Hand-over after the visit to the press maker

The customer builds offset printing presses and needs a servo motor with planetary gearbox, output in line with the motor, for one driven axis. It also goes out as a spare. Volume is 400 a year.

**Drive**
- Output 16.5 N m continuous at stall, 50 N m peak, 600 rpm, ratio 5:1.
- Side load 1,500 N at the middle of the shaft end.
- Backlash at the output 12 minutes of arc at most, for print register.
- The amplifier in the cabinet stays: 230 V class, 7 A continuous, 21 A peak, set for a six-pole motor of 3.7 N m at stall and a two-pole resolver (7 V, 10 kHz). It wants a contact that opens when the winding overheats.

**Fit**
- The press has a hollow 80 mm spigot, 5 mm high, and four M6 screws on a 94 mm circle. Other presses with other screw patterns may follow.
- Shaft end 22 k6 x 36 from its shoulder, key 6 x 6 x 28, M8 in the end, tip 31 mm beyond the mounting face.
- Existing cables: M23, 8-pin power and 12-pin signal, on top, facing the output.
- Room behind the mounting face: 350 long, 160 wide, 175 high with connectors.
- At most 15 kg, so that one fitter can lift it.

**Surroundings**
- Paper dust, ink and wash spray: IP65. Up to 40 °C, no fan. IEC 60034, insulation class F.
- Nobody will relubricate it. Their repair shop changes bearings and must not have to cut winding leads.

**Cost**
- Works cost €1,200 at most, with tooling written off over 1,200 units.

We have our usual turning, milling, grinding, gear cutting, broaching, sheet metal, welding, winding and paint shops. Outside we can call on foundries, forges, die casters, extruders, stampers, moulders, sintering firms, hardeners and the bearing and motor-parts trade.

---

**1. From the press's torque back to the motor**

I allow 4.5 % loss in the gear meshes and 0.9 N m in seals and bearings. The motor then needs (16.5 + 0.9) / 0.955 / 5 = 3.64 N m at stall, and 10.7 N m at peak. The 3.7 N m that the amplifier is set for covers the first, and I design for 11 N m at peak.

At 7 A that asks for 0.53 N m per ampere. The line voltage induced at 3,000 rpm is 0.53 x 314 / √3 = 96 V, which leaves room under 230 V.

**2. A short, wide motor**

The rotor is 55 mm across its glass band and 56 mm long. At 3.7 N m the mean shear in the gap is 3.7 / (2 x 133 cm³) = 14 kPa, reasonable without a fan. A slimmer rotor of 42 mm would need 96 mm of length for the same shear. That adds 40 mm to a unit of 315 mm and breaks the 350 mm limit. So the motor is 115 mm square.

- The stator has 18 slots and nine coils in one layer. Each turn is two 0.9 mm wires, so 7 A gives 5.5 A/mm².
- Cogging repeats every 20 degrees. The magnets sit in two rows, 10 degrees apart, so the rows' main cogging cancels.
- The front 6204 bearing locates the rotor. The rear 6202 floats against a 60 N wave washer, so heat can lengthen the shaft.

**3. Eighteen, twenty-seven, seventy-two**

Sun 18, planets 27 and ring 72 teeth at module 1.5 give 1 + 72/18 = 5. Sun and ring total 90 teeth, so three planets space evenly. Four don't, because 90/4 isn't whole.

At peak each sun mesh carries 11 / (3 x 0.0135) = 272 N. With even sharing and a form factor of 0.31, the sun's tooth root sees 272 / (20 x 1.5 x 0.31) = 29 N/mm². One mesh alone would see 88, and about 750 on its flanks; case-hardened 16MnCr5 endures some 400 and 1,400. Each planet pin takes 543 N and is held at both ends, by carrier and cheek.

Sun and planets are case-hardened 16MnCr5. The ring is quenched and tempered 42CrMo4, which can still be broached.

**4. No coupling between rotor and sun**

A jaw coupling for 11 N m is about 35 mm long, and the sun would then need a bearing of about 10 mm. The unit would reach 360 mm. Instead the sun's 1:10 taper shank sits in the rotor shaft, drawn in by one M6 screw. With 9 kN and friction of 0.12 it holds about 39 N m against 11.

The price is that the sun can't float to share load. Centring has to do that work, so the three spigots between motor and output housing are transition fits with 0.01 mm mean play.

**5. The ring gear is the middle of the case**

A ring pressed into a deeper cast housing needs a long, accurate bore there. Over 50 K the aluminium also outgrows a 124 mm steel ring by 0.07 mm, which loosens it. Instead I make the ring 144 mm across and clamp it between adapter and output housing with eight M6 screws. At 9 kN each, friction holds 8 x 9,000 x 0.12 x 0.065 = 560 N m. The ring's reaction is 44 N m.

**6. Side load on the output**

Deep-groove ball bearings of this bore would give more under the load, which tilts the carrier in its meshes. Two 32006 taper roller bearings, back to back, are stiffer and are preloaded through a ground spacer.

The 1,500 N acts 53 mm outside the outer rollers, and the roller rows are 28 mm apart. The outer bearing takes at most 1,500 x 81 / 28 = 4.3 kN, against a dynamic rating of about 36 kN. That gives about 33,000 hours at 600 rpm, before preload.

The shaft is weakest at the keyway. Counting only a round core of 18.5 mm, 50 N m gives 40 N/mm² in shear, and the side load 34 N/mm² in bending. Tripled for the keyway's notch, they make 3 x √(34² + 3 x 40²) = 232 N/mm²; quenched and tempered 42CrMo4 endures about 400 in rotation.

**7. A plate for the press's screw pattern**

The M6 threads and the 80 mm bore are in a separate 12 mm aluminium plate, held by four M8 screws. Another press then needs another plate, not another casting. Press screws may enter 12 mm at most, since the flange closes the holes behind.

**8. Cases that shed heat and keep spray out**

Aluminium has little more than a third of iron's density and carries heat better, so every case piece but the ring is aluminium. The motor housing is an extrusion with six ribs a side. The stack is shrunk into it by 0.18 mm.

O-rings close the case joints from lid to output housing, and both connector feet. Fluororubber lip seals close both shafts, the outer one with a dust lip. All case screws either stand outside the O-rings or end in blind holes.

**9. Leads that unplug**

The phases, thermal switch and resolver each have a keyed, latching plug under the rear lid, on slack leads. The rear shield comes off without cutting a wire. Earth has its own M4 screw.

**Making 400 a year**

- Shields, lid and output housing: sand-cast A356, machined on the fits. Die-casting tools for four pieces would have only 1,200 units to pay for them. Sand asks for draft and generous radii.
- Housing: extruded 6063, sawn and bored. The tie-screw ways stay as extruded, 7 mm for M5.
- Laminations: 44,800 of each kind a year justify progressive dies.
- Shaft, carrier, cheek and spacer: turned 42CrMo4, with bearing seats and spacer faces ground.
- Sun and planets: hobbed, hardened, then ground on taper or bore.
- Planet pins: turned 100Cr6, hardened and ground. Balancing plates and resolver clamps: turned from brass and stainless bar.
- Ring: both spigot seats turned in one chucking, teeth broached right through.
- Adapter: turned 6061. Mounting plate: milled 6061. Rating plates and label: cut from 1050 sheet and rolled.
- Bought: bearings, seals, magnets, resolver, connectors, plugs, insulation and screws.

**Assembly and service**

1. Stack and wind the stator. Lower it into the housing, warmed to 180 °C, and impregnate it.
2. Build and balance the rotor. Add front shield, seal and sun while the shaft stands in a nest, so the force that presses on bearing and sun doesn't cross the balls.
3. Guide the rotor in. Fit the rear shield and four long tie screws.
4. Fit the resolver, push in the plugs, set the resolver's zero and close the lid.
5. Screw on the adapter. Build the carrier into the output housing, screw on the mounting plate, then put the ring over the planets.
6. Grease the gears, lead the sun in while turning the output, and tighten the eight screws.

For repair, two threads in the lid take its own screws to jack it off. The front bearing comes off only after the sun, which a forked wedge drives off its taper through the 3.5 mm gap behind its teeth.

**Check against the brief**

- Torque: 3.7 x 5 x 0.955 - 0.9 = 16.8 N m, and 51.6 N m peak. That is only 2 and 3 % over, on assumed losses, so not shown; losses and torque per ampere to be tested. If they fall short, the stack must grow into the 35 mm of length left.
- Ratio 5:1: met. 600 rpm at 230 V: to be tested under load.
- Side load 1,500 N: met in the shaft; for the bearings, the press maker must name the hours he needs.
- Backlash: the teeth as cut give 0.14 / 2 / 33.75 rad, or 7 minutes. Needle play of about 0.04 mm adds 4, and growth in hardening takes back 1 to 2. That makes about 10 minutes, to be tested on every unit. The tolerance on tooth thickness comes on top and must be set to keep within 12.
- Press spigot, screws, shaft end and cable connectors: met. The bore takes 8 mm of spigot, the M6 circle is 94 mm, the 22 k6 x 36 end stands 31 mm out, and the M23s have 8 and 12 pins. Other screw patterns: met by changing the plate.
- Six-pole motor, resolver (two poles, 7 V, 10 kHz) and overheating contact: met; the switch opens at 145 °C.
- Room: 315 x 144 x 158 mm in 350 x 160 x 175. Met.
- Mass: about 13 kg, estimated; to be weighed.
- IP65, IEC 60034 with class F temperature rise at 40 °C, and grease life: to be tested. The gearbox holds 100 g of NLGI 00 grease.
- Repair without cutting leads: met.
- €1,200: not costed; to be worked out, tooling included, before patterns are ordered. Sand castings, the extruded housing and the ring as case serve it.

Weak spots still open:

- Nothing in the gear train floats sideways and the flanks aren't ground after hardening. A few units may have tight spots, so each is turned over before painting. Runout and growth must stay under the tighter mesh's 0.06 mm of play, or the flanks be ground.
- The loosest stator fit, 0.11 mm, lets go near 120 °C at the housing, before the switch opens. Gripping up to 145 °C takes 0.14 mm, so the sheets' ±0.05 mm or the 0.18 mm must change before release, with the housing's stress reckoned at the tightest fit. Running temperature must be shown to stay well below that.

design.py (build123d, millimetres) builds the pieces and their assembly, and ends with product, the parts list, where each made piece names the folder of its shop programs. Its other words: bodies: what moves as one, the first standing still; joins: how the copies of a body hold; joints: a tree, each at 0 in the pose drawn; couples: gears, screws, belts and cables; cables: drawn only; order: each copy with the way it comes from, and how far; show: about six seconds of the product at work; stands: false if it is held, hung or bolted down; mounted: what a wall, door or bench holds; planet: wheels on a carrier; part_of: the larger machine; in_place: wound, tied or threaded where it sits; yearly: how many are made in a year; spec: the ratings, loads, sizes and flows of such a product; drives: what moves each axis; tools: tool points with their payload; tolerances: datums, sizes and fits that matter, by piece. Part 1 of 3:

FILE: design.py
"""Servo gearmotor: a six-pole permanent-magnet motor of 3.7 N m with resolver, on a 5:1 planetary stage."""
import math

from build123d import *


# Round pieces are built about Z, which points to the motor's rear; Y is up and the rating plate faces -X.
# A station (..._AT) is a place along the axis, counted from the motor's flange face.
# A profile lists (diameter, z); a third number rounds that corner, or chamfers it if negative.

# Fits, on the diameter
PRESS = 0.03  # steel in steel
PLATE_PRESS, CUP_PRESS = 0.05, 0.07  # steel in brass or aluminium
STATOR_PRESS = 0.18  # shrunk in at 180 C; the housing outgrows the stack by 0.0011 a kelvin, so 0.04 is left when the switch opens at 145 C
BEARING_PRESS = 0.015  # about M7 for the locating bearing, which has C3 clearance; retaining compound holds it when the shield is warm
LIGHT_PRESS = 0.02  # dowels, keys, needle cups, cones and the sun's taper
SEAT = 0.01  # ball bearing seats: k5 on a shaft, H7 in a bore
CENTRING = 0.01  # the spigots that centre rotor and gears: the mean play of a transition fit like H7/j6, which is tapped or screwed home
BORE_BAND, SPIGOT_BAND, SHEET_BAND = "JS7", "js6", [-0.05, 0.05]  # about the drawn sizes: centring bores, their spigots, and the stator sheet's rim
PLAY = 0.06  # other spigots and pilots
DOWEL_PLAY = 0.2  # a dowel only clocks; the spigot centres
SEAL_PRESS, LIP_PRESS = 0.3, 0.6  # a shaft seal in its bore and on its shaft
LEAD = 0.5  # lead-in chamfer
EDGE = 0.3  # the break on cut edges that a hand meets
RELIEF_W, RELIEF_DEEP = 1.1, 0.3  # undercut at a shoulder
PITCH = {3: 0.5, 4: 0.7, 5: 0.8, 6: 1, 8: 1.25}  # ISO 261 coarse
CORE = {3: 2.5, 4: 3.3, 5: 4.2, 6: 5, 8: 6.8}  # tap drills
CLEAR = {3: 3.4, 4: 4.5, 5: 5.5, 6: 6.6, 8: 9}  # ISO 273 medium
COUNTERBORE = {4: 8, 5: 9.5, 6: 11}
CORD, GLAND_W, GLAND_DEEP = 2, 2.65, 1.6  # O-rings, squeezed by a fifth
CORD_LEAD_D, CORD_LEAD_L = 1.2, 1.5  # the cone that eases an O-ring into its bore

# Motor, outside
SQUARE, CORNER, REAR_CORNER, REAR_EDGE = 115, 10.5, 9.5, 1
FRONT_T, HOUSING_L, REAR_T = 12, 118, 43  # the cast sides of rear shield and lid get 1 degree of draft
LID_SQUARE, LID_CORNER = 108, 7
LID_T, LID_EDGE = 10, 1
SHELL_D = 111
RIB_AT, RIB_T, RIB_R = (15, 24, 33), 2.4, 1  # ribs, from the middle of each side
LUG_W = 17
HOUSING_AT = FRONT_T
REAR_AT = HOUSING_AT + HOUSING_L
LID_AT = REAR_AT + REAR_T
PLATE_AT, PLATE_L, PLATE_W, PLATE_T, PLATE_R = 13, 77, 25, 0.3, 1.5  # rating plate
LABEL_AT, LABEL_D = 97, 14

# Motor, joints of the case
SPIGOT_D, SPIGOT_L, LID_SPIGOT_L = 102, 8, 6
TIE_SIZE, TIE_L, TIE_THREAD_L, TIE_CIRCLE, TIE_SUNK = 5, 160, 22, 132, 10.5
TIE_WAY_D = 7  # as extruded: it leaves the screw 1 mm a side for the profile's tolerance
LID_SIZE, LID_SCREW_L, LID_CIRCLE, LID_SUNK = 4, 14, 113, 4.4
JACK_ANGLE = 30  # two of the lid's own screws jack it off
LID_ROOM_D, LID_WALL = 88, 4
CLOCK_D, CLOCK_L, CLOCK_R, CLOCK_ANGLE = 3, 10, 58, -45  # dowels that clock the shields
MOTOR_PILOT_D, MOTOR_PILOT_L, MOTOR_CIRCLE = 70, 2.5, 85  # face flange IEC 60072 FT85
MOTOR_SIZE, MOTOR_SCREW_L, MOTOR_SUNK, MOTOR_THREAD_L = 6, 14, 6.5, 11.5

# Stator
STACK_AT, SHEETS, SHEET_T = 43, 112, 0.5
STACK_L = SHEETS * SHEET_T
STATOR_D, STATOR_BORE, STATOR_STOP_D = 100, 56, 98
STATOR_SHEET_D = STATOR_D + STATOR_PRESS
NOSE_WAY_W, NOSE_WAY_TOP, NOSE_PLAY = 4, 50.8, 0.2  # a nose on each sheet clocks the stack; the shrink fit takes its torque
SLOTS, TOOTH_W, SLOT_MOUTH, TIP_T, SLOT_TOP, SLOT_R = 18, 5, 2.5, 1, 42.5, 1.5
LINER_T, LINER_OVER, WEDGE_T, WEDGE_LAP = 0.25, 3, 0.35, 3  # the wedge is a cap inside the liner: 4 mm of creepage from wire to iron
COIL_SPAN, COIL_ARC = 3, 18  # slots; degrees by which a head is longer than that
HEAD_R, HEAD_FROM, HEAD_TO = (32, 46), 7.5, 19.5  # coil heads, beyond the stack; 3 mm or more from all earthed metal
SHINGLE_R, SHINGLE_OFF = 40.7, 10  # the heads lie over each other like shingles, on circles off the axis
BEND_TO = 6  # beyond the stack: the bundles have leant over to their heads
BUNDLE_ENDS = [[(43, -6.6), (45.4, -7), (45.4, 7), (39.8, 6)], [(33.5, -5), (38.7, -6), (35.6, 5.5), (32.2, 5)]]  # corners of a coil's two bundles there: outward, across
LINKS_D, LINKS_T, PAPER_T, TAPE_T = (87.5, 91.5), 2, 0.3, 0.3
THERMAL_D, THERMAL_T, THERMAL_Z, THERMAL_CAP_T = 9, 4, 12, 0.6

# Keyed plugs inside the rear shield: thickness, width, poles, pitch
PHASE_PLUG, THERMAL_PLUG, RESOLVER_PLUG = (7, 16, 3, 4.5), (6, 8, 2, 3), (5, 14, 6, 2)
PHASE_ANGLE, THERMAL_ANGLE, RESOLVER_ANGLE = 190, 160, 30
STATOR_SOCKET_L, SKIRT_L, RESOLVER_SOCKET_Z, RESOLVER_SOCKET_L = 27, 8, 12, 8
SOCKET_WALL, PLUG_NOSE_L, PLUG_GRIP_L, PLUG_PLAY, PLUG_KEY = 0.8, 6, 7, 0.1, 1.2
LATCH_W, LATCH_T, LATCH_BARB, LATCH_L = 3, 0.8, 0.6, 4

# Rotor
POLES, CORE_D, MAGNET_T, MAGNET_ARC, BAND_T = 6, 48, 3, 50, 0.5
MAGNET_L = 27.5  # 0.5 shorter than its half of the core
SKEW = 5  # the two halves of the core lie back to back, twice this apart, against cogging
NIB_W, NIB_H = 3.8, 0.8
VENT_D, VENT_CIRCLE = 5, 34
END_PLATE_T = 4
MAGNET_D = CORE_D + 2 * MAGNET_T
ROTOR_KEY = (8, 7, 50, 4)  # DIN 6885: width, height, length, depth in the shaft
SHAFT_AT, SHAFT_END_AT = -15, 174
FRONT_SHOULDER_D, COLLAR_D, COLLAR_L, CORE_SEAT_D, REAR_SHOULDER_D = 26, 32, 4, 25, 19.5
FRONT_BEARING, FRONT_BEARING_AT = (20, 47, 14, 28.6), 8  # 6204: bore, outside, width, inner ring's land
REAR_BEARING, REAR_BEARING_AT = (15, 35, 11, 21.4), 121  # 6202
FRONT_CLIP = (19, 1.3, 1.2, 4, 2.6, 2, 3.6)  # DIN 471 20: groove, its width, thickness, lug, back, hole, gap
REAR_CLIP = (14.3, 1.1, 1, 3.6, 2.2, 1.7, 2.8)  # DIN 471 15
BORE_CLIP = (49.5, 1.85, 1.75, 6.4, 4.4, 2.5, 7.3)  # DIN 472 47
MOTOR_SEAL = (20, 35, 7)  # DIN 3760 A
WAVE_D, WAVE_BORE, WAVE_T, WAVE_HIGH = 34.6, 29, 0.4, 1.7  # as fitted
WAVE_SHIM = (25, 35, 0.5)  # DIN 988
CREEP_RING, CREEP_GROOVE_D, CREEP_GROOVE_W = (34.5, 1.5), 37.5, 2  # keeps the floating bearing from creeping round

# Front shield, inside
FRONT_HUB_D, FRONT_HUB_END, FRONT_LAND_D, FRONT_NECK_D, FRONT_NECK_L = 58, 28, 41, 31, 1.5
POCKET_R, POCKET_FLOOR, POCKET_DRAFT = (31, 45), 8, 3
BOSS_RIB_W, THIN_RIB_W = 12, 5

# Rear shield, inside, from its front face
REAR_HUB_D, REAR_HUB_END, REAR_NECK_D = 47, -10, 24
ROOM_D, ROOM_FLOOR, ROOM_DRAFT = 98, 5, 2
BOSS_D, BOSS_END = 72, 18
WINDOW_R, WINDOW_W, WINDOW_ANGLE, WINDOW_ARC = 41.5, 10, 178, 46
RESOLVER_AT, RESOLVER_L, RESOLVER_D, RESOLVER_BODY_D, RESOLVER_RIM_L = 143, 24, 52, 46, 6  # size 21
RESOLVER_GAP_D, RESOLVER_ROTOR_D, RESOLVER_BORE = 33, 32.2, 12
RESOLVER_NUT = (10, 1, 16, 5)  # thread, pitch, across flats, height
RESOLVER_KEY = (3, 3, 10, 1.8)  # DIN 6885, in line with the core's key: it clocks the resolver to the magnets
CLAMP_CIRCLE, CLAMP_D, CLAMP_T, CLAMP_FOOT_D, CLAMP_SIZE, CLAMP_SCREW_L = 59, 12, 2.5, 6.5, 3, 8
CLAMP_AT, CLAMP_BITE = RESOLVER_AT + RESOLVER_RIM_L, 0.2  # the foot is short by the bite, so the screw bears on the rim
CLAMP_FOOT_L = CLAMP_AT - REAR_AT - BOSS_END - CLAMP_BITE
EARTH_R, EARTH_SIZE, EARTH_SCREW_L = 31, 4, 10
LUG = (8, 1.6, 18, 4.2, 2.6, 7)  # ring terminal: palm width, thickness, length, tube, its bore, its length
WASHER_M4, SPRING_WASHER_M4 = (4.3, 9, 0.8), (4.1, 7.6, 0.9)  # ISO 7089; DIN 127 B, pressed flat

# Angled M23 connectors, from the middle of the foot's underside; the barrel points to -x
SOCKET_AT, SOCKET_SIDE = 143.5, 29
FOOT_W, FOOT_T, FOOT_SUNK = 26, 2.4, 1.5
FOOT_HOLES, FOOT_SIZE, FOOT_SCREW_L, WAY_D, SWIVEL_D, SWIVEL_L = 19.8, 3, 8, 15, 18, 3  # the usual 26 mm flange of M23 sockets
FOOT_HEAD_D = 5.5  # ISO 14581
FOOT_RING = (16, 1.5)
BARREL_Z, BARREL_D, BARREL_FROM, NECK_D = 16, 27, -21.5, 25
POWER_MOUTH, SIGNAL_MOUTH = (-39.5, 6, 8), (-41.5, 2, 11)  # x of the mouth, length of its plain nose and of its thread
NOSE_D, MOUTH_D, SOCKET_THREAD_D = 21.4, 19, 23  # M23 x 1
EAR_X, EAR_Y, EAR_D, EAR_Z, SEAM_Z, SEAM_W = -7.5, 12.8, 5.4, (9.5, 25), 18.5, 0.3
EAR_SINK, EAR_RIB_W, COVER_FROM = 1.5, 4, -20
INSERT_FACE, INSERT_BACK, PIN_SUNK, PIN_TAIL = -31, -17.5, 1, -14
POWER_PINS = [(-2.2, 5), (-4.4, 1), (2.2, 5), (4.4, 1)]  # earth, U, V, W: across and up
AUXILIARY_PINS = [(-4.6, -3.2), (-1.7, -5.2), (1.7, -5.2), (4.6, -3.2)]  # the first and third for the thermal switch
SIGNAL_RINGS = [(6, 9), (2.2, 3)]  # radius, pins

# Gearbox, outside
DRUM_D, ADAPTER_T, RING_L, ROUND_FLANGE_T, SEAM = 144, 11, 35, 9.5, 0.6
DRUM_SCREWS, DRUM_SIZE, DRUM_SCREW_L, DRUM_CIRCLE = 8, 6, 55, 130
BELL_D, BELL_L, BELL_R, WAIST_D, TAPER_L, WAIST_R, CAST_R = 99, 16, 25, 76, 23, 16, 2.5
BELL_TO_FLANGE, FLANGE_COLLAR_D, FLANGE_COLLAR_L = 50.5, 82, 3.5
FLANGE_SQUARE, FLANGE_D, FLANGE_T = 108, 128, 14
FLANGE_SIZE, FLANGE_SCREW_L, FLANGE_CIRCLE = 8, 25, 110
MOUNT_T, MOUNT_SIZE, MOUNT_CIRCLE, MOUNT_LEAD = 12, 6, 94, 1.5  # its far face, with the lead-in and the threads for the press's screws
GEAR_PLATE_AT, GEAR_PLATE_W, GEAR_PLATE_L = -43.5, 25, 55
ADAPTER_AT = -ADAPTER_T
RING_AT = ADAPTER_AT - RING_L
FLANGE_BACK = -ROUND_FLANGE_T - BELL_TO_FLANGE
FLANGE_FACE = FLANGE_BACK - FLANGE_T
AXIS_Z = DRUM_D / 2 + PLATE_T

# Planetary stage
MODULE, PRESSURE_ANGLE, TOOTH_LEAD, RING_LEAD = 1.5, 20, 1.5, 2  # the teeth's ends are chamfered to slide into mesh
# Off each tooth as it is cut; after the quench, and with the needles' play, the output has under 10 minutes of arc.
# Each unit is turned over for backlash and tight spots before it is painted.
BACKLASH, RING_BACKLASH = 0.04, 0.02
SUN_TEETH, PLANET_TEETH, PLANETS = 18, 27, 3
RING_TEETH = SUN_TEETH + 2 * PLANET_TEETH
RATIO = 1 + RING_TEETH / SUN_TEETH
ORBIT_R = MODULE * (SUN_TEETH + PLANET_TEETH) / 2
RING_TIP_D = 105.4
PLANET_ANGLES = [90 + k * 360 / PLANETS for k in range(PLANETS)]
PLANET_W, PLANET_FLOAT = 20, 0.15
NEEDLE = (16, 22, 16)  # HK1616
THRUST = (16, 29, 1)  # AS1629
PIN_L, PIN_DEEP, CHEEK_DEEP, PIN_VENT_D = 34, 8, 4, 12  # each pin is shut in between two shoulders
PIN_PLAY, PIN_POSITION = 0.02, 0.02  # the pins are pressed into the carrier and locate the cheek with this play; with the seats in this zone, any cheek goes onto any carrier
SUN_AT, SUN_W, SUN_SUNK, SUN_SIZE, SUN_SCREW_L = -39.5, 21, 6.5, 6, 50
TAPER_D, TAPER_SLOPE, SUN_TAPER_L, SOCKET_L, SHAFT_THREAD_L = 13, 0.1, 17, 19, 15  # taper 1:10; drawn in with 9 kN it holds 40 N m
DRUM_SPIGOT_D, DRUM_SPIGOT_L, DRUM_SPIGOT_BORE = 114, 5.5, 104
DRUM_GLAND_D = 118  # these O-rings lie in the faces, so that the spigots centre over their whole length
DOWEL_D, DOWEL_L, DOWEL_OUT = 5, 16, 5

# Carrier and its bearings
CARRIER_AT, CARRIER_D, DISC_T, SUN_ROOM_D, SUN_ROOM_DEEP, PLANET_ROOM_D = -40, 90, 11, 36, 2, 47
POST_L = PLANET_W + 2 * (THRUST[2] + PLANET_FLOAT)
CHEEK_T, CHEEK_SIZE, CHEEK_SCREW_L, CHEEK_CIRCLE, CHEEK_SINK_D = 6, 6, 16, 72, 13.8
CHEEK_HEAD_D = 2.24 * CHEEK_SIZE  # ISO 10642
CHEEK_BORE = 30.4  # it guides the sun by its tips into the planets
TAPER_BEARING = (30, 55, 17, 13)  # 32006: bore, outside, width, the cup's width
INNER_CUP_AT, OUTER_CUP_AT, CONE_SHOULDER_D, CUP_SHOULDER_D, NUT_ROOM_D = -72, -84, 38, 49, 57
SPACER_BORE, SPACER_D = 30.1, 36  # between the cones; ground to suit each pair for 0.02 of preload, with the nut at 60 N m
LOCK_NUT = (30, 1.5, 44, 10.7)  # GUK 30: thread, pitch, outside, width
OUTPUT_SEAL, OUTPUT_SEAL_AT = (28, 62, 7), -122  # DIN 3760 AS
HUB_SHOULDER_D, SEAL_LEAD_L = 26.5, 2.5
PILOT_D, PILOT_L = 80, 4
OUTPUT_D, OUTPUT_L, OUTPUT_AT, OUTPUT_SIZE, OUTPUT_THREAD_L = 22, 36, -127, 8, 19  # 22 k6, centre DIN 332 DS M8
OUTPUT_KEY = (6, 6, 28, 3.5)  # DIN 6885
DISC_ROOM_D, DISC_ROOM_L, SUMP_D, SUMP_END, CUP_HUB_D = 93, 6.5, 86, -22, 67
PLUG_AT, PLUG_SEAT, PLUG_SPOT_D, PLUG_THREAD_L = (INNER_CUP_AT + OUTER_CUP_AT) / 2, 42, 13, 9  # between the bearings, which carry the grease outward
PLUG = (8, 1, 8, 12, 3, 4)  # DIN 908: thread, pitch, length, collar, its height, key
PLUG_RING = (8, 12, 1)  # DIN 7603
CONE_BACK_AT = OUTER_CUP_AT - TAPER_BEARING[2]
NUT_AT = CONE_BACK_AT - LOCK_NUT[3]

UP = (Align.CENTER, Align.CENTER, Align.MIN)
DOWN = (Align.CENTER, Align.CENTER, Align.MAX)


def polar(radius, angle):
    return radius * math.cos(math.radians(angle)), radius * math.sin(math.radians(angle))


def circle_of(diameter, count, start):
    return [polar(diameter / 2, start + k * 360 / count) for k in range(count)]


TIE_HOLES = circle_of(TIE_CIRCLE, 4, 45)
LID_HOLES = circle_of(LID_CIRCLE, 4, 45)
JACK_HOLES = circle_of(LID_CIRCLE, 2, JACK_ANGLE)
MOTOR_HOLES = circle_of(MOTOR_CIRCLE, 4, 45)
CLAMP_HOLES = circle_of(CLAMP_CIRCLE, 3, 90)
DRUM_HOLES = circle_of(DRUM_CIRCLE, DRUM_SCREWS, 180 / DRUM_SCREWS)
DOWEL_HOLES = circle_of(DRUM_CIRCLE, 2, 0)
FLANGE_HOLES = circle_of(FLANGE_CIRCLE, 4, 45)
MOUNT_HOLES = circle_of(MOUNT_CIRCLE, 4, 0)
PIN_HOLES = [polar(ORBIT_R, a) for a in PLANET_ANGLES]
CHEEK_HOLES = [polar(CHEEK_CIRCLE / 2, a + 180 / PLANETS) for a in PLANET_ANGLES]
CLOCK_HOLE = polar(CLOCK_R, CLOCK_ANGLE)
EARTH_HOLE = (-EARTH_R, 0)
FOOT_CORNERS = [(a * FOOT_HOLES / 2, b * FOOT_HOLES / 2) for a in (-1, 1) for b in (-1, 1)]
SIGNAL_PINS = [p for radius, count in SIGNAL_RINGS for p in circle_of(2 * radius, count, 90)]


def resolved(profile):
    """A profile with its corners worked out: (diameter, z, radius of the arc that ends there, positive if it turns left in the r-z plane)."""
    points, out = [Vector(p[0] / 2, p[1]) for p in profile], []
    for k, (p, here) in enumerate(zip(profile, points)):
        if len(p) == 2:
            out.append((*p, 0))
            continue
        back, on = (points[k - 1] - here).normalized(), (points[(k + 1) % len(points)] - here).normalized()
        run = -p[2] if p[2] < 0 else p[2] / math.tan(math.acos(back.dot(on)) / 2)
        a, b = here + back * run, here + on * run
        out += [(2 * a.X, a.Y, 0), (2 * b.X, b.Y, math.copysign(max(p[2], 0), on.cross(back).Z))]
    return out


def section(profile):
    """The closed half section of a turned piece."""
    points = resolved(profile)
    with BuildSketch(Plane.XZ) as half:
        with BuildLine():
            for (d0, z0, _), (d1, z1, radius) in zip(points, points[1:] + points[:1]):
                if radius:
                    RadiusArc((d0 / 2, z0), (d1 / 2, z1), -radius)
                elif math.dist((d0, z0), (d1, z1)) > 1e-6:
                    Line((d0 / 2, z0), (d1 / 2, z1))
        make_face()
    return half.sketch


def groove(outer, inner, start, width):
    """The section of a turned groove."""
    return section([(inner, start), (outer, start), (outer, start + width), (inner, start + width)])


def face_gland(middle, start):
    """The section of an O-ring's groove in a face."""
    return groove(middle + GLAND_W, middle - GLAND_W, start, GLAND_DEEP)


def octagon(width, corner):
    with BuildSketch() as outline:
        Rectangle(width, width)
        chamfer(outline.vertices(), corner)
    return outline.sketch


def flange_outline():
    with BuildSketch() as outline:
        Circle(FLANGE_D / 2)
        Rectangle(FLANGE_SQUARE, FLANGE_SQUARE, mode=Mode.INTERSECT)
    return outline.sketch


def tapped_hole(size, depth):
    """A blind thread along -z; its core hole goes two pitches deeper."""
    with BuildPart() as hole:
        Cylinder(size / 2, depth, align=DOWN)
        Cylinder(CORE[size] / 2, depth + 2 * PITCH[size], align=DOWN)
    return hole.part


def keyway(key):
    """A closed keyway along z, sunk into -y from the origin."""
    with BuildPart() as way:
        with BuildSketch(Plane.XZ):
            SlotOverall(key[2], key[0] - LIGHT_PRESS, rotation=90)
        extrude(amount=key[3])
    return way.part


def teeth(count, tip, root, thinner):
    """Involute teeth, the first on +x, as a closed run of (from, through, to) arcs."""
    pitch, angle = MODULE * count / 2, math.radians(PRESSURE_ANGLE)
    base = pitch * math.cos(angle)

    def half(radius):
        roll = math.acos(min(base / radius, 1))
        return math.degrees((math.pi * MODULE / 2 - thinner) / (2 * pitch) + math.tan(angle) - angle - math.tan(roll) + roll)

    foot = max(base, root + 0.25 * MODULE)
    flank = [(r, half(r)) for r in (foot + (tip - foot) * f for f in (0, 0.15, 0.4, 0.7, 1))]
    gap = 180 / count
    toe = min(half(foot) + math.degrees(0.25 * MODULE / root), 0.9 * gap)
    side = [(root, toe), (root + 0.3 * (foot - root), half(foot) + 0.3 * (toe - half(foot))), *flank]
    tooth = [*((r, -a) for r, a in side), (tip, 0), *side[::-1], (root, gap)]
    points = [polar(r, a + 2 * gap * k) for k in range(count) for r, a in tooth]
    return [(points[k], points[k + 1], points[(k + 2) % len(points)]) for k in range(0, len(points), 2)]


def toothed(arcs):
    with BuildSketch() as outline:
        with BuildLine():
            add([Edge.make_three_point_arc(*arc) for arc in arcs])
        make_face()
    return outline.sketch


def spur(count):
    return teeth(count, MODULE * (count / 2 + 1), MODULE * (count / 2 - 1.25), BACKLASH)


def ring_gaps():
    """The ring's tooth gaps, the first on +x."""
    return teeth(RING_TEETH, MODULE * (RING_TEETH / 2 + 1.25), RING_TIP_D / 2 - 0.25 * MODULE, -RING_BACKLASH)


# ---------------------------------------------------------------- motor case

SPIGOT, LID_SPIGOT_D = SPIGOT_D - CENTRING, SPIGOT_D - PLAY
SPIGOT_GLAND = SPIGOT_D - 2 * GLAND_DEEP
GLAND_LAND = 1.5  # from a spigot's shoulder to its groove
MOUTH_L, LID_MOUTH_L = SPIGOT_L + 0.5, LID_SPIGOT_L + 0.5

FRONT_INNER_FACE = FRONT_T + SPIGOT_L
SEAL_FLOOR = FRONT_BEARING_AT - 2 * FRONT_NECK_L
FRONT_OUTER_SIDE = [(MOTOR_SEAL[1], -MOTOR_PILOT_L, -LEAD), (MOTOR_PILOT_D - CENTRING, -MOTOR_PILOT_L, -LEAD), (MOTOR_PILOT_D - CENTRING, 0)]
FRONT_INNER_SIDE = [(SPIGOT, FRONT_T), (SPIGOT, FRONT_INNER_FACE, -LEAD), (FRONT_HUB_D, FRONT_INNER_FACE, 1.2), (FRONT_HUB_D, FRONT_HUB_END, -LEAD)]
FRONT_BEARING_BORE = [(FRONT_BEARING[1] - BEARING_PRESS, FRONT_HUB_END, -LEAD), (FRONT_BEARING[1] - BEARING_PRESS, FRONT_BEARING_AT), (FRONT_LAND_D, FRONT_BEARING_AT),
                      (FRONT_LAND_D, SEAL_FLOOR + FRONT_NECK_L), (FRONT_NECK_D, SEAL_FLOOR + FRONT_NECK_L)]
FRONT_SEAL_BORE = [(FRONT_NECK_D, SEAL_FLOOR), (MOTOR_SEAL[1], SEAL_FLOOR)]


def front_pockets():
    """Eight cast pockets between ribs; the four wide ribs take the flange screws."""
    with BuildPart() as pockets:
        with BuildSketch(Plane.XY.offset(FRONT_INNER_FACE)) as mouths:
            Circle(POCKET_R[1])
            Circle(POCKET_R[0], mode=Mode.SUBTRACT)
            for angle, width in ((0, THIN_RIB_W), (45, BOSS_RIB_W), (90, THIN_RIB_W), (135, BOSS_RIB_W)):
                Rectangle(SQUARE, width, rotation=angle, mode=Mode.SUBTRACT)
            fillet(mouths.vertices(), 4)
        extrude(amount=POCKET_FLOOR - FRONT_INNER_FACE, taper=POCKET_DRAFT)
        fillet(pockets.edges().group_by(Axis.Z)[0], CAST_R)
    return pockets.part


def make_front_shield():
    with BuildPart() as shield:
        extrude(octagon(SQUARE, CORNER), amount=FRONT_T)
        chamfer(shield.edges().filter_by(Plane.XY), EDGE)
        Cylinder(SPIGOT / 2, FRONT_T, align=UP, mode=Mode.SUBTRACT)
        revolve(section([*FRONT_OUTER_SIDE, (SPIGOT, 0), *FRONT_INNER_SIDE, *FRONT_BEARING_BORE, *FRONT_SEAL_BORE]), axis=Axis.Z)
        revolve(groove(SPIGOT_D, SPIGOT_GLAND, FRONT_T + GLAND_LAND, GLAND_W), axis=Axis.Z, mode=Mode.SUBTRACT)
        revolve(groove(BORE_CLIP[0], FRONT_LAND_D, FRONT_BEARING_AT + FRONT_BEARING[2], BORE_CLIP[1]), axis=Axis.Z, mode=Mode.SUBTRACT)
        add(front_pockets(), mode=Mode.SUBTRACT)
        with Locations(*MOTOR_HOLES):
            add(tapped_hole(MOTOR_SIZE, MOTOR_THREAD_L), rotation=(180, 0, 0), mode=Mode.SUBTRACT)
        with Locations(*TIE_HOLES):
            Cylinder(TIE_SIZE / 2, FRONT_T, align=UP, mode=Mode.SUBTRACT)
        with Locations(CLOCK_HOLE):
            Cylinder((CLOCK_D + DOWEL_PLAY) / 2, FRONT_T, align=UP, mode=Mode.SUBTRACT)
    return shield.part


STATOR_STOP = STACK_AT - HOUSING_AT
HOUSING_FRONT_BORE = [(SPIGOT_D + CORD_LEAD_D, 0), (SPIGOT_D, CORD_LEAD_L), (SPIGOT_D, MOUTH_L), (STATOR_STOP_D, MOUTH_L)]
HOUSING_REAR_BORE = [(STATOR_STOP_D, STATOR_STOP), (STATOR_D, STATOR_STOP), (STATOR_D, HOUSING_L - MOUTH_L, -LEAD),
                     (SPIGOT_D, HOUSING_L - MOUTH_L), (SPIGOT_D, HOUSING_L - CORD_LEAD_L), (SPIGOT_D + CORD_LEAD_D, HOUSING_L)]
CLOCK_DEEP = 6


def housing_outline():
    """The extruded section: a round shell, six ribs a side and four corner lugs."""
    with BuildSketch() as outline:
        Circle(SHELL_D / 2)
        with Locations(*[(side * at, 0) for at in RIB_AT for side in (-1, 1)]):
            Rectangle(RIB_T, SQUARE)
        with Locations(*[(0, side * at) for at in RIB_AT for side in (-1, 1)]):
            Rectangle(SQUARE, RIB_T)
        for angle in (45, 135):
            Rectangle(2 * SQUARE, LUG_W, rotation=angle)
        add(octagon(SQUARE, CORNER), mode=Mode.INTERSECT)
        fillet(outline.vertices(), RIB_R)
    return outline.sketch


def make_ribbed_housing():
    with BuildPart() as housing:
        extrude(housing_outline(), amount=HOUSING_L)
        revolve(section([(0, 0), *HOUSING_FRONT_BORE, *HOUSING_REAR_BORE, (0, HOUSING_L)]), axis=Axis.Z, mode=Mode.SUBTRACT)
        Box(NOSE_WAY_TOP, NOSE_WAY_W, HOUSING_L, align=(Align.MIN, Align.CENTER, Align.MIN), mode=Mode.SUBTRACT)
        with Locations(*TIE_HOLES):
            Cylinder(TIE_WAY_D / 2, HOUSING_L, align=UP, mode=Mode.SUBTRACT)
        with Locations((*CLOCK_HOLE, CLOCK_DEEP / 2), (*CLOCK_HOLE, HOUSING_L - CLOCK_DEEP / 2)):
            Cylinder((CLOCK_D - LIGHT_PRESS) / 2, CLOCK_DEEP, mode=Mode.SUBTRACT)
    return housing.part


WAVE_AT = REAR_BEARING_AT + REAR_BEARING[2]
CREEP_AT = REAR_BEARING_AT + REAR_BEARING[2] / 2
WAVE_FLOOR = WAVE_AT + WAVE_HIGH + WAVE_SHIM[2] - REAR_AT
RESOLVER_FLOOR = RESOLVER_AT - REAR_AT
ROOM_LEAN = 2 * math.tan(math.radians(ROOM_DRAFT))  # diameter lost a millimetre of depth
REAR_FRONT_SIDE = [(REAR_HUB_D, REAR_HUB_END, -LEAD), (REAR_HUB_D, -SPIGOT_L, 1.2), (SPIGOT, -SPIGOT_L, -LEAD), (SPIGOT, 0)]
REAR_MOUTH = [(SPIGOT_D + CORD_LEAD_D, REAR_T), (SPIGOT_D, REAR_T - CORD_LEAD_L), (SPIGOT_D, REAR_T - LID_MOUTH_L)]
REAR_ROOM = [(ROOM_D, REAR_T - LID_MOUTH_L), (ROOM_D - ROOM_LEAN * (REAR_T - LID_MOUTH_L - ROOM_FLOOR), ROOM_FLOOR, CAST_R),
             (BOSS_D + ROOM_LEAN * (BOSS_END - ROOM_FLOOR), ROOM_FLOOR, CAST_R), (BOSS_D, BOSS_END)]
RESOLVER_SEAT = [(RESOLVER_D + PLAY, BOSS_END, -0.3), (RESOLVER_D + PLAY, RESOLVER_FLOOR), (RESOLVER_BODY_D - 4, RESOLVER_FLOOR),
                 (RESOLVER_BODY_D - 4, RESOLVER_FLOOR - 3), (REAR_NECK_D, RESOLVER_FLOOR - 3)]
REAR_BEARING_BORE = [(REAR_NECK_D, WAVE_FLOOR), (REAR_BEARING[1] + 2 * SEAT, WAVE_FLOOR), (REAR_BEARING[1] + 2 * SEAT, REAR_HUB_END, -LEAD)]
SOCKET_Z = SOCKET_AT - REAR_AT
FOOT_LEVEL = SQUARE / 2 - FOOT_SUNK
WAY_DEEP, FOOT_SEAT_W, FOOT_SEAT_R = 25, FOOT_W + 2, 3.5
LID_THREAD_L, CLAMP_THREAD_L, EARTH_THREAD_L, FOOT_THREAD_L = 10, 6.5, 9, 7


def make_rear_shield():
    with BuildPart() as shield:
        extrude(octagon(SQUARE, REAR_CORNER), amount=REAR_T)
        chamfer(shield.edges().group_by(Axis.Z)[-1], REAR_EDGE)
        chamfer(shield.edges().group_by(Axis.Z)[0], EDGE)
        Cylinder(SHELL_D / 2, REAR_T, align=UP, mode=Mode.SUBTRACT)
        revolve(section([*REAR_FRONT_SIDE, (SHELL_D, 0), (SHELL_D, REAR_T), *REAR_MOUTH, *REAR_ROOM, *RESOLVER_SEAT, *REAR_BEARING_BORE]), axis=Axis.Z)
        revolve(groove(SPIGOT_D, SPIGOT_GLAND, -GLAND_LAND - GLAND_W, GLAND_W), axis=Axis.Z, mode=Mode.SUBTRACT)
        revolve(groove(CREEP_GROOVE_D, REAR_NECK_D, CREEP_AT - REAR_AT - CREEP_GROOVE_W / 2, CREEP_GROOVE_W), axis=Axis.Z, mode=Mode.SUBTRACT)
        with BuildSketch(Plane.XY.offset(-SPIGOT_L)):  # window for the stator's two sockets
            SlotArc(CenterArc((0, 0), WINDOW_R, WINDOW_ANGLE - WINDOW_ARC / 2, WINDOW_ARC, mode=Mode.PRIVATE), WINDOW_W)
        extrude(amount=SPIGOT_L + ROOM_FLOOR + CAST_R, dir=(0, 0, 1), mode=Mode.SUBTRACT)
        with Locations((0, 0, REAR_T)):
            with Locations(*TIE_HOLES):
                Cylinder(CLEAR[TIE_SIZE] / 2, REAR_T, align=DOWN, mode=Mode.SUBTRACT)
                Cylinder(COUNTERBORE[TIE_SIZE] / 2, TIE_SUNK, align=DOWN, mode=Mode.SUBTRACT)
            with Locations(*LID_HOLES):
                add(tapped_hole(LID_SIZE, LID_THREAD_L), mode=Mode.SUBTRACT)
        with Locations((0, 0, BOSS_END)):
            with Locations(*CLAMP_HOLES):
                add(tapped_hole(CLAMP_SIZE, CLAMP_THREAD_L), mode=Mode.SUBTRACT)
            with Locations(EARTH_HOLE):
                add(tapped_hole(EARTH_SIZE, EARTH_THREAD_L), mode=Mode.SUBTRACT)
        with Locations(CLOCK_HOLE):
            Cylinder((CLOCK_D + DOWEL_PLAY) / 2, CLOCK_DEEP, align=UP, mode=Mode.SUBTRACT)
        seats = [Plane((side * SOCKET_SIDE, FOOT_LEVEL, SOCKET_Z), (1, 0, 0), (0, 1, 0)) for side in (-1, 1)]
        with BuildSketch(*seats):  # a seat for each connector, open to the front
            with Locations((0, FOOT_SEAT_W / 2)):
                RectangleRounded(FOOT_SEAT_W, 2 * FOOT_SEAT_W, FOOT_SEAT_R)
        extrude(amount=FOOT_SUNK, mode=Mode.SUBTRACT)
        with Locations(*seats):
            Cylinder(WAY_D / 2, WAY_DEEP, align=DOWN, mode=Mode.SUBTRACT)
            with Locations(*FOOT_CORNERS):
                add(tapped_hole(FOOT_SIZE, FOOT_THREAD_L), mode=Mode.SUBTRACT)
    return shield.part


LID_SPIGOT = [(LID_SPIGOT_D, -LID_SPIGOT_L, -LEAD), (LID_SPIGOT_D, 0)]
LID_ROOM = [(0, LID_T - LID_WALL), (LID_ROOM_D - ROOM_LEAN * (LID_SPIGOT_L + LID_T - LID_WALL), LID_T - LID_WALL, 4), (LID_ROOM_D, -LID_SPIGOT_L)]


def make_rear_lid():
    with BuildPart() as lid:
        extrude(octagon(LID_SQUARE, LID_CORNER), amount=LID_T)
        chamfer(lid.edges().group_by(Axis.Z)[-1], LID_EDGE)
        Cylinder(LID_SPIGOT_D / 2, LID_T, align=UP, mode=Mode.SUBTRACT)
        revolve(section([*LID_ROOM, *LID_SPIGOT, (LID_SPIGOT_D, LID_T), (0, LID_T)]), axis=Axis.Z)
        revolve(groove(SPIGOT_D, SPIGOT_GLAND, -GLAND_LAND - GLAND_W, GLAND_W), axis=Axis.Z, mode=Mode.SUBTRACT)
        with Locations(*[(*at, LID_T) for at in LID_HOLES]):
            Cylinder(CLEAR[LID_SIZE] / 2, LID_T, align=DOWN, mode=Mode.SUBTRACT)
            Cylinder(COUNTERBORE[LID_SIZE] / 2, LID_SUNK, align=DOWN, mode=Mode.SUBTRACT)
        with Locations(*JACK_HOLES):
            Cylinder(LID_SIZE / 2, LID_T, align=UP, mode=Mode.SUBTRACT)
        chamfer(lid.faces().sort_by(Axis.Z)[-1].inner_wires().edges(), EDGE)
    return lid.part


def curved_plate(diameter, outline):
    """A thin plate that lies on a round of that diameter, about +x; outline: as seen from there."""
    with BuildPart() as plate:
        Cylinder(diameter / 2 + PLATE_T, 2 * SQUARE)
        Cylinder(diameter / 2, 2 * SQUARE, mode=Mode.SUBTRACT)
        extrude(outline, amount=diameter, mode=Mode.INTERSECT)
    return plate.part


def chord(diameter, arc):
    return (diameter + PLATE_T) * math.sin(arc / diameter)


def make_rating_plate():
    with BuildSketch(Plane.YZ) as outline:
        RectangleRounded(chord(SHELL_D, PLATE_W), PLATE_L, PLATE_R)
    return curved_plate(SHELL_D, outline.sketch)


def make_conformity_label():
    with BuildSketch(Plane.YZ) as outline:
        Circle(LABEL_D / 2)
    return curved_plate(SHELL_D, outline.sketch)


def make_gearbox_plate():
    with BuildSketch(Plane.YZ) as outline:
        RectangleRounded(chord(DRUM_D, GEAR_PLATE_L), GEAR_PLATE_W, PLATE_R)
    return curved_plate(DRUM_D, outline.sketch)


# ---------------------------------------------------------------- stator

SLOT_FOOT = STATOR_BORE / 2 + TIP_T


def slot_side(x, inset=0):
    """Half the width of the slot on +x, between parallel teeth."""
    half = math.pi / SLOTS
    return x * math.tan(half) - (TOOTH_W / 2 + inset) / math.cos(half)


def slot_outline(start, inset):
    with BuildSketch() as slot:
        top = SLOT_TOP - inset
        Polygon((start, -slot_side(start, inset)), (top, -slot_side(top, inset)), (top, slot_side(top, inset)), (start, slot_side(start, inset)), align=None)
        fillet(slot.vertices().group_by(Axis.X)[-1], SLOT_R - inset)
    return slot.sketch


def make_stator_lamination():
    with BuildPart() as sheet:
        with BuildSketch():
            Circle(STATOR_SHEET_D / 2)
            RectangleRounded(NOSE_WAY_TOP - NOSE_PLAY, NOSE_WAY_W - NOSE_PLAY, 0.3, align=(Align.MIN, Align.CENTER))
            Circle(STATOR_BORE / 2, mode=Mode.SUBTRACT)
            with PolarLocations(0, SLOTS):
                add(slot_outline(SLOT_FOOT, 0), mode=Mode.SUBTRACT)
            with PolarLocations(STATOR_BORE / 2, SLOTS):
                Rectangle(4 * TIP_T, SLOT_MOUTH, mode=Mode.SUBTRACT)
        extrude(amount=SHEET_T)
    return sheet.part


WEDGE_FOOT = SLOT_FOOT + LINER_T
WEDGE_END, WIRE_FOOT = WEDGE_FOOT + WEDGE_LAP, WEDGE_FOOT + WEDGE_T
SLOT_STEP = 360 / SLOTS
CROWN = HEAD_TO + TAPE_T


def make_slot_liner():
    """Its lips run on under the tooth tips, as far as the slot's mouth."""
    with BuildPart() as liner:
        with BuildSketch(Plane.XY.offset(-LINER_OVER)):
            add(slot_outline(SLOT_FOOT, 0))
            add(slot_outline(WEDGE_FOOT, LINER_T), mode=Mode.SUBTRACT)
            Rectangle(2 * WIRE_FOOT, SLOT_MOUTH, mode=Mode.SUBTRACT)
        extrude(amount=STACK_L + 2 * LINER_OVER)
    return liner.part


def wedge_outline():
    with BuildSketch() as cap:
        add(slot_outline(WEDGE_FOOT, LINER_T))
        add(slot_outline(WIRE_FOOT, LINER_T + WEDGE_T), mode=Mode.SUBTRACT)
        Rectangle(2 * WEDGE_END, STATOR_BORE, mode=Mode.INTERSECT)
    return cap.sketch


def make_slot_wedge():
    with BuildPart() as wedge:
        with BuildSketch(Plane.XY.offset(-LINER_OVER)):
            add(wedge_outline())
        extrude(amount=STACK_L + 2 * LINER_OVER)
    return wedge.part


def shingle(coil, grow):
    """The circle on which a coil's head lies over that of the coil before it."""
    with BuildSketch() as circle:
        with Locations(polar(SHINGLE_OFF, (2 * coil + 0.5) * SLOT_STEP - 90)):
            Circle(SHINGLE_R + grow)
    return circle.sketch


def sector(start, end):
    """That part of the ring which the coil heads fill."""
    with BuildSketch() as part:
        Circle(HEAD_R[1])
        Circle(HEAD_R[0], mode=Mode.SUBTRACT)
        Polygon((0, 0), *[polar(STATOR_D, a) for a in (start, (start + end) / 2, end)], align=None, mode=Mode.INTERSECT)
    return part.sketch


def head_outline():
    """The first coil's head, seen along the axis: it starts outside and ends inside."""
    with BuildSketch() as head:
        add(sector(-COIL_ARC / 2, COIL_SPAN * SLOT_STEP + COIL_ARC / 2))
        add(shingle(0, PAPER_T / 2), mode=Mode.SUBTRACT)
        add(shingle(1, -PAPER_T / 2), mode=Mode.INTERSECT)
    return head.sketch


def make_winding():
    """Nine like coils in one layer, for U, V and W in turn; no two of them touch."""
    # each bundle of wires is one solid, and the sleeved links and star point are one ring
    near, far = ((x, slot_side(x, LINER_T + WEDGE_T)) for x in (WIRE_FOOT, SLOT_TOP - SLOT_R / 2))
    with BuildPart() as coil_end:
        for slot, corners in zip((0, COIL_SPAN), BUNDLE_ENDS):
            turned = Plane.XY.rotated((0, 0, slot * SLOT_STEP))
            with BuildSketch(turned.offset(LINER_OVER)):
                Polygon((near[0], -near[1]), (far[0], -far[1]), far, near, align=None)
            with BuildSketch(turned.offset(BEND_TO)) as leant:
                Polygon(*corners, align=None)
            loft(ruled=True)
            extrude(leant.sketch, amount=HEAD_FROM - BEND_TO)
        with BuildSketch(Plane.XY.offset(HEAD_FROM)):
            add(head_outline())
        extrude(amount=HEAD_TO - HEAD_FROM)
    with BuildPart() as coil:
        with BuildSketch(Plane.XY.offset(-LINER_OVER)):
            with PolarLocations(0, 2, angular_range=2 * COIL_SPAN * SLOT_STEP):
                add(slot_outline(WEDGE_FOOT, LINER_T) - wedge_outline())
        extrude(amount=STACK_L + 2 * LINER_OVER)
        mirror(coil_end.part, about=Plane.XY)
        with Locations((0, 0, STACK_L)):
            add(coil_end.part)
    with BuildPart() as winding:
        with PolarLocations(0, SLOTS // 2):
            add(coil.part)
        revolve(groove(LINKS_D[1], LINKS_D[0], STACK_L + HEAD_FROM - LINKS_T, LINKS_T), axis=Axis.Z)
    return winding.part


def make_phase_paper():
    """It lies between two heads for as far as they overlap."""
    with BuildPart() as paper:
        with BuildSketch():
            add(shingle(0, PAPER_T / 2))
            add(shingle(0, -PAPER_T / 2), mode=Mode.SUBTRACT)
            add(sector(-COIL_ARC / 2 - 2, SLOT_STEP + COIL_ARC / 2 + 2), mode=Mode.INTERSECT)
        extrude(amount=HEAD_TO - BEND_TO)
    return paper.part


def pole_places(plug):
    return [(k - (plug[2] - 1) / 2) * plug[3] for k in range(plug[2])]


PHASE_WIRE, THERMAL_WIRE, FINE_WIRE = 2.2, 1.6, 1  # 1.5 mm2; 0.25 mm2 with double insulation; 0.25 mm2; all in PTFE


def make_head_tape(leads):
    """The bandage over a ring of heads; at the rear the three phase leads pass through it."""
    inner, outer = (2 * r for r in HEAD_R)
    with BuildPart() as tape:
        revolve(groove(outer + 2 * TAPE_T, inner - 2 * TAPE_T, BEND_TO, CROWN - BEND_TO), axis=Axis.Z)
        revolve(groove(outer, inner, BEND_TO, HEAD_TO - BEND_TO), axis=Axis.Z, mode=Mode.SUBTRACT)
        if leads:
            with Locations(Rot(0, 0, PHASE_ANGLE)):
                with Locations(*[(WINDOW_R, across, HEAD_TO) for across in pole_places(PHASE_PLUG)]):
                    Cylinder(PHASE_WIRE / 2 + 0.2, TAPE_T, align=UP, mode=Mode.SUBTRACT)
    return tape.part


THERMAL_CAP_W = THERMAL_D + 2 * THERMAL_CAP_T
THERMAL_R = math.sqrt((HEAD_R[0] - TAPE_T) ** 2 - (THERMAL_CAP_W / 2) ** 2) - THERMAL_CAP_T - THERMAL_T / 2


def make_thermal_switch():
    with BuildPart() as switch:
        with Locations((THERMAL_R, 0, THERMAL_Z)):
            Cylinder(THERMAL_D / 2, THERMAL_T, rotation=(0, 90, 0))
        fillet(switch.edges().filter_by(GeomType.CIRCLE), 1)
    return switch.part


def make_thermal_cap():
    """It lies inside the rear heads, on their tape, and is open only where the leads leave."""
    back, foot = THERMAL_R - THERMAL_T / 2, THERMAL_Z - THERMAL_D / 2
    with BuildPart() as cap:
        with BuildSketch(Plane.XY.offset(foot - THERMAL_CAP_T)):
            with Locations((back - THERMAL_CAP_T, 0)):
                Rectangle(2 * THERMAL_T, THERMAL_CAP_W, align=(Align.MIN, Align.CENTER))
            Circle(HEAD_R[0] - TAPE_T, mode=Mode.INTERSECT)
        extrude(amount=HEAD_TO - 1 - foot + THERMAL_CAP_T)
        with Locations((THERMAL_R, 0, foot)):
            Box(THERMAL_T, THERMAL_D, HEAD_TO, align=UP, mode=Mode.SUBTRACT)
    return cap.part


def keyed_outline(plug, play=0):
    """Two cut corners let the plug in one way round only."""
    with BuildSketch() as outline:
        Rectangle(plug[0] - 2 * (SOCKET_WALL + play), plug[1] - 2 * (SOCKET_WALL + play))
        chamfer(outline.vertices().group_by(Axis.X)[0], PLUG_KEY)
    return outline.sketch


def make_socket(plug, length, skirt=0, side_entry=False):
    """Its mouth is on z = 0. A skirt stands it on the coil heads, over its leads."""
    # the contacts of plugs and sockets are left out
    thick, wide = plug[:2]
    with BuildPart() as socket:
        Box(thick, wide, length, align=DOWN)
        extrude(keyed_outline(plug), amount=PLUG_NOSE_L, dir=(0, 0, -1), mode=Mode.SUBTRACT)
        with BuildSketch(Plane.YZ):  # the catch
            Polygon((wide / 2, -LATCH_L), (wide / 2 + LATCH_BARB, -LATCH_L), (wide / 2, -LATCH_L / 2), align=None)
        extrude(amount=LATCH_W / 2, both=True)
        if skirt:
            with Locations((0, 0, -length)):
                Box(thick - 2 * SOCKET_WALL, wide - 2 * SOCKET_WALL, skirt, align=UP, mode=Mode.SUBTRACT)
                if side_entry:
                    Box(thick, wide - 2 * SOCKET_WALL, skirt, align=(Align.MAX, Align.CENTER, Align.MIN), mode=Mode.SUBTRACT)
    return socket.part

def make_lead_plug(plug):
    thick, wide = plug[:2]
    inside, outside = wide / 2 + LATCH_BARB + PLUG_PLAY, wide / 2 + LATCH_BARB + PLUG_PLAY + LATCH_T
    with BuildPart() as body:
        extrude(keyed_outline(plug, PLUG_PLAY), amount=PLUG_NOSE_L - LEAD, dir=(0, 0, -1))
        chamfer(body.edges().group_by(Axis.Z)[0], 0.3)
        Box(thick, wide, PLUG_GRIP_L, align=UP)
        with BuildSketch(Plane.YZ):  # the latch
            Polygon((wide / 2, PLUG_GRIP_L), (wide / 2, PLUG_GRIP_L - 2), (inside, PLUG_GRIP_L - 2), (inside, -LATCH_L), (wide / 2 + PLUG_PLAY, -LATCH_L),
                    (inside, -LATCH_L - 1.5), (outside, -LATCH_L - 1.5), (outside, PLUG_GRIP_L), align=None)
        extrude(amount=LATCH_W / 2, both=True)
    return body.part


# ---------------------------------------------------------------- rotor

def on_shaft(station):
    return station - SHAFT_AT


SEAT_FROM, SEAT_TO = STACK_AT - END_PLATE_T, STACK_AT + STACK_L + END_PLATE_T + 1
RESOLVER_END = RESOLVER_AT + RESOLVER_L
SHAFT_FRONT = [(FRONT_BEARING[0] - 2.4, 0), (FRONT_BEARING[0] + SEAT, 3), (FRONT_BEARING[0] + SEAT, on_shaft(FRONT_BEARING_AT + FRONT_BEARING[2])),
               (FRONT_SHOULDER_D, on_shaft(FRONT_BEARING_AT + FRONT_BEARING[2]), -0.3), (FRONT_SHOULDER_D, on_shaft(SEAT_FROM - COLLAR_L), 1.2),
               (COLLAR_D, on_shaft(SEAT_FROM - COLLAR_L), -LEAD)]
SHAFT_REAR = [(COLLAR_D, on_shaft(SEAT_FROM), -0.3), (CORE_SEAT_D, on_shaft(SEAT_FROM)), (CORE_SEAT_D, on_shaft(SEAT_TO), -LEAD), (REAR_SHOULDER_D, on_shaft(SEAT_TO), 1.2),
              (REAR_SHOULDER_D, on_shaft(REAR_BEARING_AT), -0.3), (REAR_BEARING[0] + SEAT, on_shaft(REAR_BEARING_AT)), (REAR_BEARING[0] + SEAT, on_shaft(RESOLVER_AT), -LEAD),
              (RESOLVER_BORE - 2 * SEAT, on_shaft(RESOLVER_AT)), (RESOLVER_BORE - 2 * SEAT, on_shaft(RESOLVER_END - 2), -LEAD),
              (RESOLVER_NUT[0], on_shaft(RESOLVER_END - 2)), (RESOLVER_NUT[0], on_shaft(SHAFT_END_AT), -0.8)]
SHAFT_SOCKET = [(TAPER_D - TAPER_SLOPE * SOCKET_L, SOCKET_L), (TAPER_D, 0)]
SHAFT_GROOVES = [  # (floor diameter, from z, width)
    (FRONT_CLIP[0], on_shaft(FRONT_BEARING_AT) - FRONT_CLIP[1], FRONT_CLIP[1]),
    (FRONT_BEARING[0] - 2 * RELIEF_DEEP, on_shaft(FRONT_BEARING_AT + FRONT_BEARING[2]) - RELIEF_W, RELIEF_W),
    (CORE_SEAT_D - 2 * RELIEF_DEEP, on_shaft(SEAT_FROM), RELIEF_W),
    (REAR_BEARING[0] - 2 * RELIEF_DEEP, on_shaft(REAR_BEARING_AT), RELIEF_W),
    (REAR_CLIP[0], on_shaft(WAVE_AT), REAR_CLIP[1]),
    (RESOLVER_BORE - 2 * RELIEF_DEEP, on_shaft(RESOLVER_AT), RELIEF_W),
    (RESOLVER_NUT[0] - 1.6 * RESOLVER_NUT[1], on_shaft(RESOLVER_END - 2), 2)]
ROTOR_KEY_Z, RESOLVER_KEY_Z = on_shaft(STACK_AT + STACK_L / 2), on_shaft(RESOLVER_AT + RESOLVER_KEY[2])


def make_rotor_shaft():
    with BuildPart() as shaft:
        revolve(section([*SHAFT_FRONT, *SHAFT_REAR, (0, on_shaft(SHAFT_END_AT)), (0, SOCKET_L), *SHAFT_SOCKET]), axis=Axis.Z)
        for floor, start, width in SHAFT_GROOVES:
            revolve(groove(COLLAR_D, floor, start, width), axis=Axis.Z, mode=Mode.SUBTRACT)
        with Locations((0, 0, SOCKET_L)):
            add(tapped_hole(SUN_SIZE, SHAFT_THREAD_L), rotation=(180, 0, 0), mode=Mode.SUBTRACT)
        with Locations((0, CORE_SEAT_D / 2, ROTOR_KEY_Z)):
            add(keyway(ROTOR_KEY), mode=Mode.SUBTRACT)
        with Locations((0, RESOLVER_BORE / 2, RESOLVER_KEY_Z)):
            add(keyway(RESOLVER_KEY), mode=Mode.SUBTRACT)
    return shaft.part


NIB_ANGLES = [90 + SKEW + k * 360 / POLES for k in range(POLES)]
VENT_HOLES = circle_of(VENT_CIRCLE, POLES, 0)
ROTOR_KEYWAY_TOP = CORE_SEAT_D / 2 + ROTOR_KEY[1] - ROTOR_KEY[3] + 0.3


def make_rotor_lamination():
    with BuildPart() as sheet:
        with BuildSketch():
            Circle(CORE_D / 2)
            with PolarLocations(CORE_D / 2, POLES, start_angle=NIB_ANGLES[0]):  # nibs that space the magnets
                RectangleRounded(2 * NIB_H, NIB_W, 0.3)
            Circle((CORE_SEAT_D + PLAY) / 2, mode=Mode.SUBTRACT)
            Rectangle(ROTOR_KEY[0] + PLAY, ROTOR_KEYWAY_TOP, align=(Align.CENTER, Align.MIN), mode=Mode.SUBTRACT)
            with Locations(*VENT_HOLES):
                Circle(VENT_D / 2, mode=Mode.SUBTRACT)
        extrude(amount=SHEET_T)
    return sheet.part


def ring_profile(bore, outside, width, inner_edge, outer_edge):
    return [(bore, 0, -inner_edge), (outside, 0, -outer_edge), (outside, width, -outer_edge), (bore, width, -inner_edge)]


END_PLATE = (CORE_SEAT_D - PLATE_PRESS, MAGNET_D, END_PLATE_T, 0.3, 0.3)


def make_balancing_plate():
    with BuildPart() as plate:
        revolve(section(ring_profile(*END_PLATE)), axis=Axis.Z)
    return plate.part


def make_magnet():
    with BuildPart() as magnet:
        revolve(groove(MAGNET_D, CORE_D, 0, MAGNET_L).rotate(Axis.Z, -MAGNET_ARC / 2), axis=Axis.Z, revolution_arc=MAGNET_ARC)
    return magnet.part


def make_ring(bore, outside, width):
    """A washer, shim or sleeve."""
    with BuildPart() as ring:
        Cylinder(outside / 2, width, align=UP)
        Cylinder(bore / 2, width, align=UP, mode=Mode.SUBTRACT)
    return ring.part


# ---------------------------------------------------------------- resolver and connectors

RESOLVER_SOCKET_R = RESOLVER_BODY_D / 2 + RESOLVER_PLUG[0] / 2 + 0.5
RESOLVER_MOUTH = RESOLVER_SOCKET_Z + RESOLVER_SOCKET_L


def make_resolver_stator():
    with BuildPart() as stator:
        revolve(section([(RESOLVER_GAP_D, 0), (RESOLVER_D, 0, -0.4), (RESOLVER_D, RESOLVER_RIM_L), (RESOLVER_BODY_D, RESOLVER_RIM_L),
                         (RESOLVER_BODY_D, RESOLVER_L, 1.5), (RESOLVER_GAP_D, RESOLVER_L)]), axis=Axis.Z)
        with Locations(Rot(0, 0, RESOLVER_ANGLE)):  # its socket, on a saddle that passes over the clamps' screws
            with Locations((RESOLVER_SOCKET_R, 0, RESOLVER_MOUTH)):
                add(make_socket(RESOLVER_PLUG, RESOLVER_SOCKET_L))
            with Locations((RESOLVER_SOCKET_R - RESOLVER_PLUG[0] / 2, 0, RESOLVER_SOCKET_Z)):
                Box(2, RESOLVER_PLUG[1], RESOLVER_SOCKET_L, align=(Align.MAX, Align.CENTER, Align.MIN))
    return stator.part


def make_resolver_rotor():
    with BuildPart() as rotor:
        revolve(section(ring_profile(RESOLVER_BORE, RESOLVER_BORE + 7, RESOLVER_L, 0.3, 0.3)), axis=Axis.Z)
        for start in (2, RESOLVER_L / 2 + 1):  # field winding and rotary transformer
            revolve(groove(RESOLVER_ROTOR_D, RESOLVER_BORE + 7, start, RESOLVER_L / 2 - 3), axis=Axis.Z)
        Box(RESOLVER_KEY[0] + 2 * SEAT, RESOLVER_BORE / 2 + RESOLVER_KEY[1] - RESOLVER_KEY[3] + 0.2, RESOLVER_L, align=(Align.CENTER, Align.MIN, Align.MIN), mode=Mode.SUBTRACT)
    return rotor.part


CLAMP_OUTSIDE = [(CLAMP_FOOT_D, -CLAMP_FOOT_L), (CLAMP_FOOT_D, 0), (CLAMP_D, 0), (CLAMP_D, CLAMP_T)]


def make_resolver_clamp():
    with BuildPart() as clamp:
        revolve(section([(CLEAR[CLAMP_SIZE], -CLAMP_FOOT_L), *CLAMP_OUTSIDE, (CLEAR[CLAMP_SIZE], CLAMP_T)]), axis=Axis.Z)
    return clamp.part


BARREL = Plane((0, 0, BARREL_Z), (0, 1, 0), (1, 0, 0))


def make_connector_foot():
    with BuildPart() as foot:
        with BuildSketch():
            RectangleRounded(FOOT_W, FOOT_W, 2.5)
        extrude(amount=FOOT_T)
        Cylinder(SWIVEL_D / 2, FOOT_T + SWIVEL_L, align=UP)
        Cylinder(WAY_D / 2, FOOT_T + SWIVEL_L, align=UP, mode=Mode.SUBTRACT)
        revolve(groove(FOOT_RING[0] + 2 * FOOT_RING[1] + 0.8, FOOT_RING[0] - 0.2, 0, 0.8 * FOOT_RING[1]), axis=Axis.Z, mode=Mode.SUBTRACT)
        with Locations(*[(*at, FOOT_T) for at in FOOT_CORNERS]):
            CounterSinkHole(CLEAR[FOOT_SIZE] / 2, FOOT_HEAD_D / 2, counter_sink_angle=90)
    return foot.part
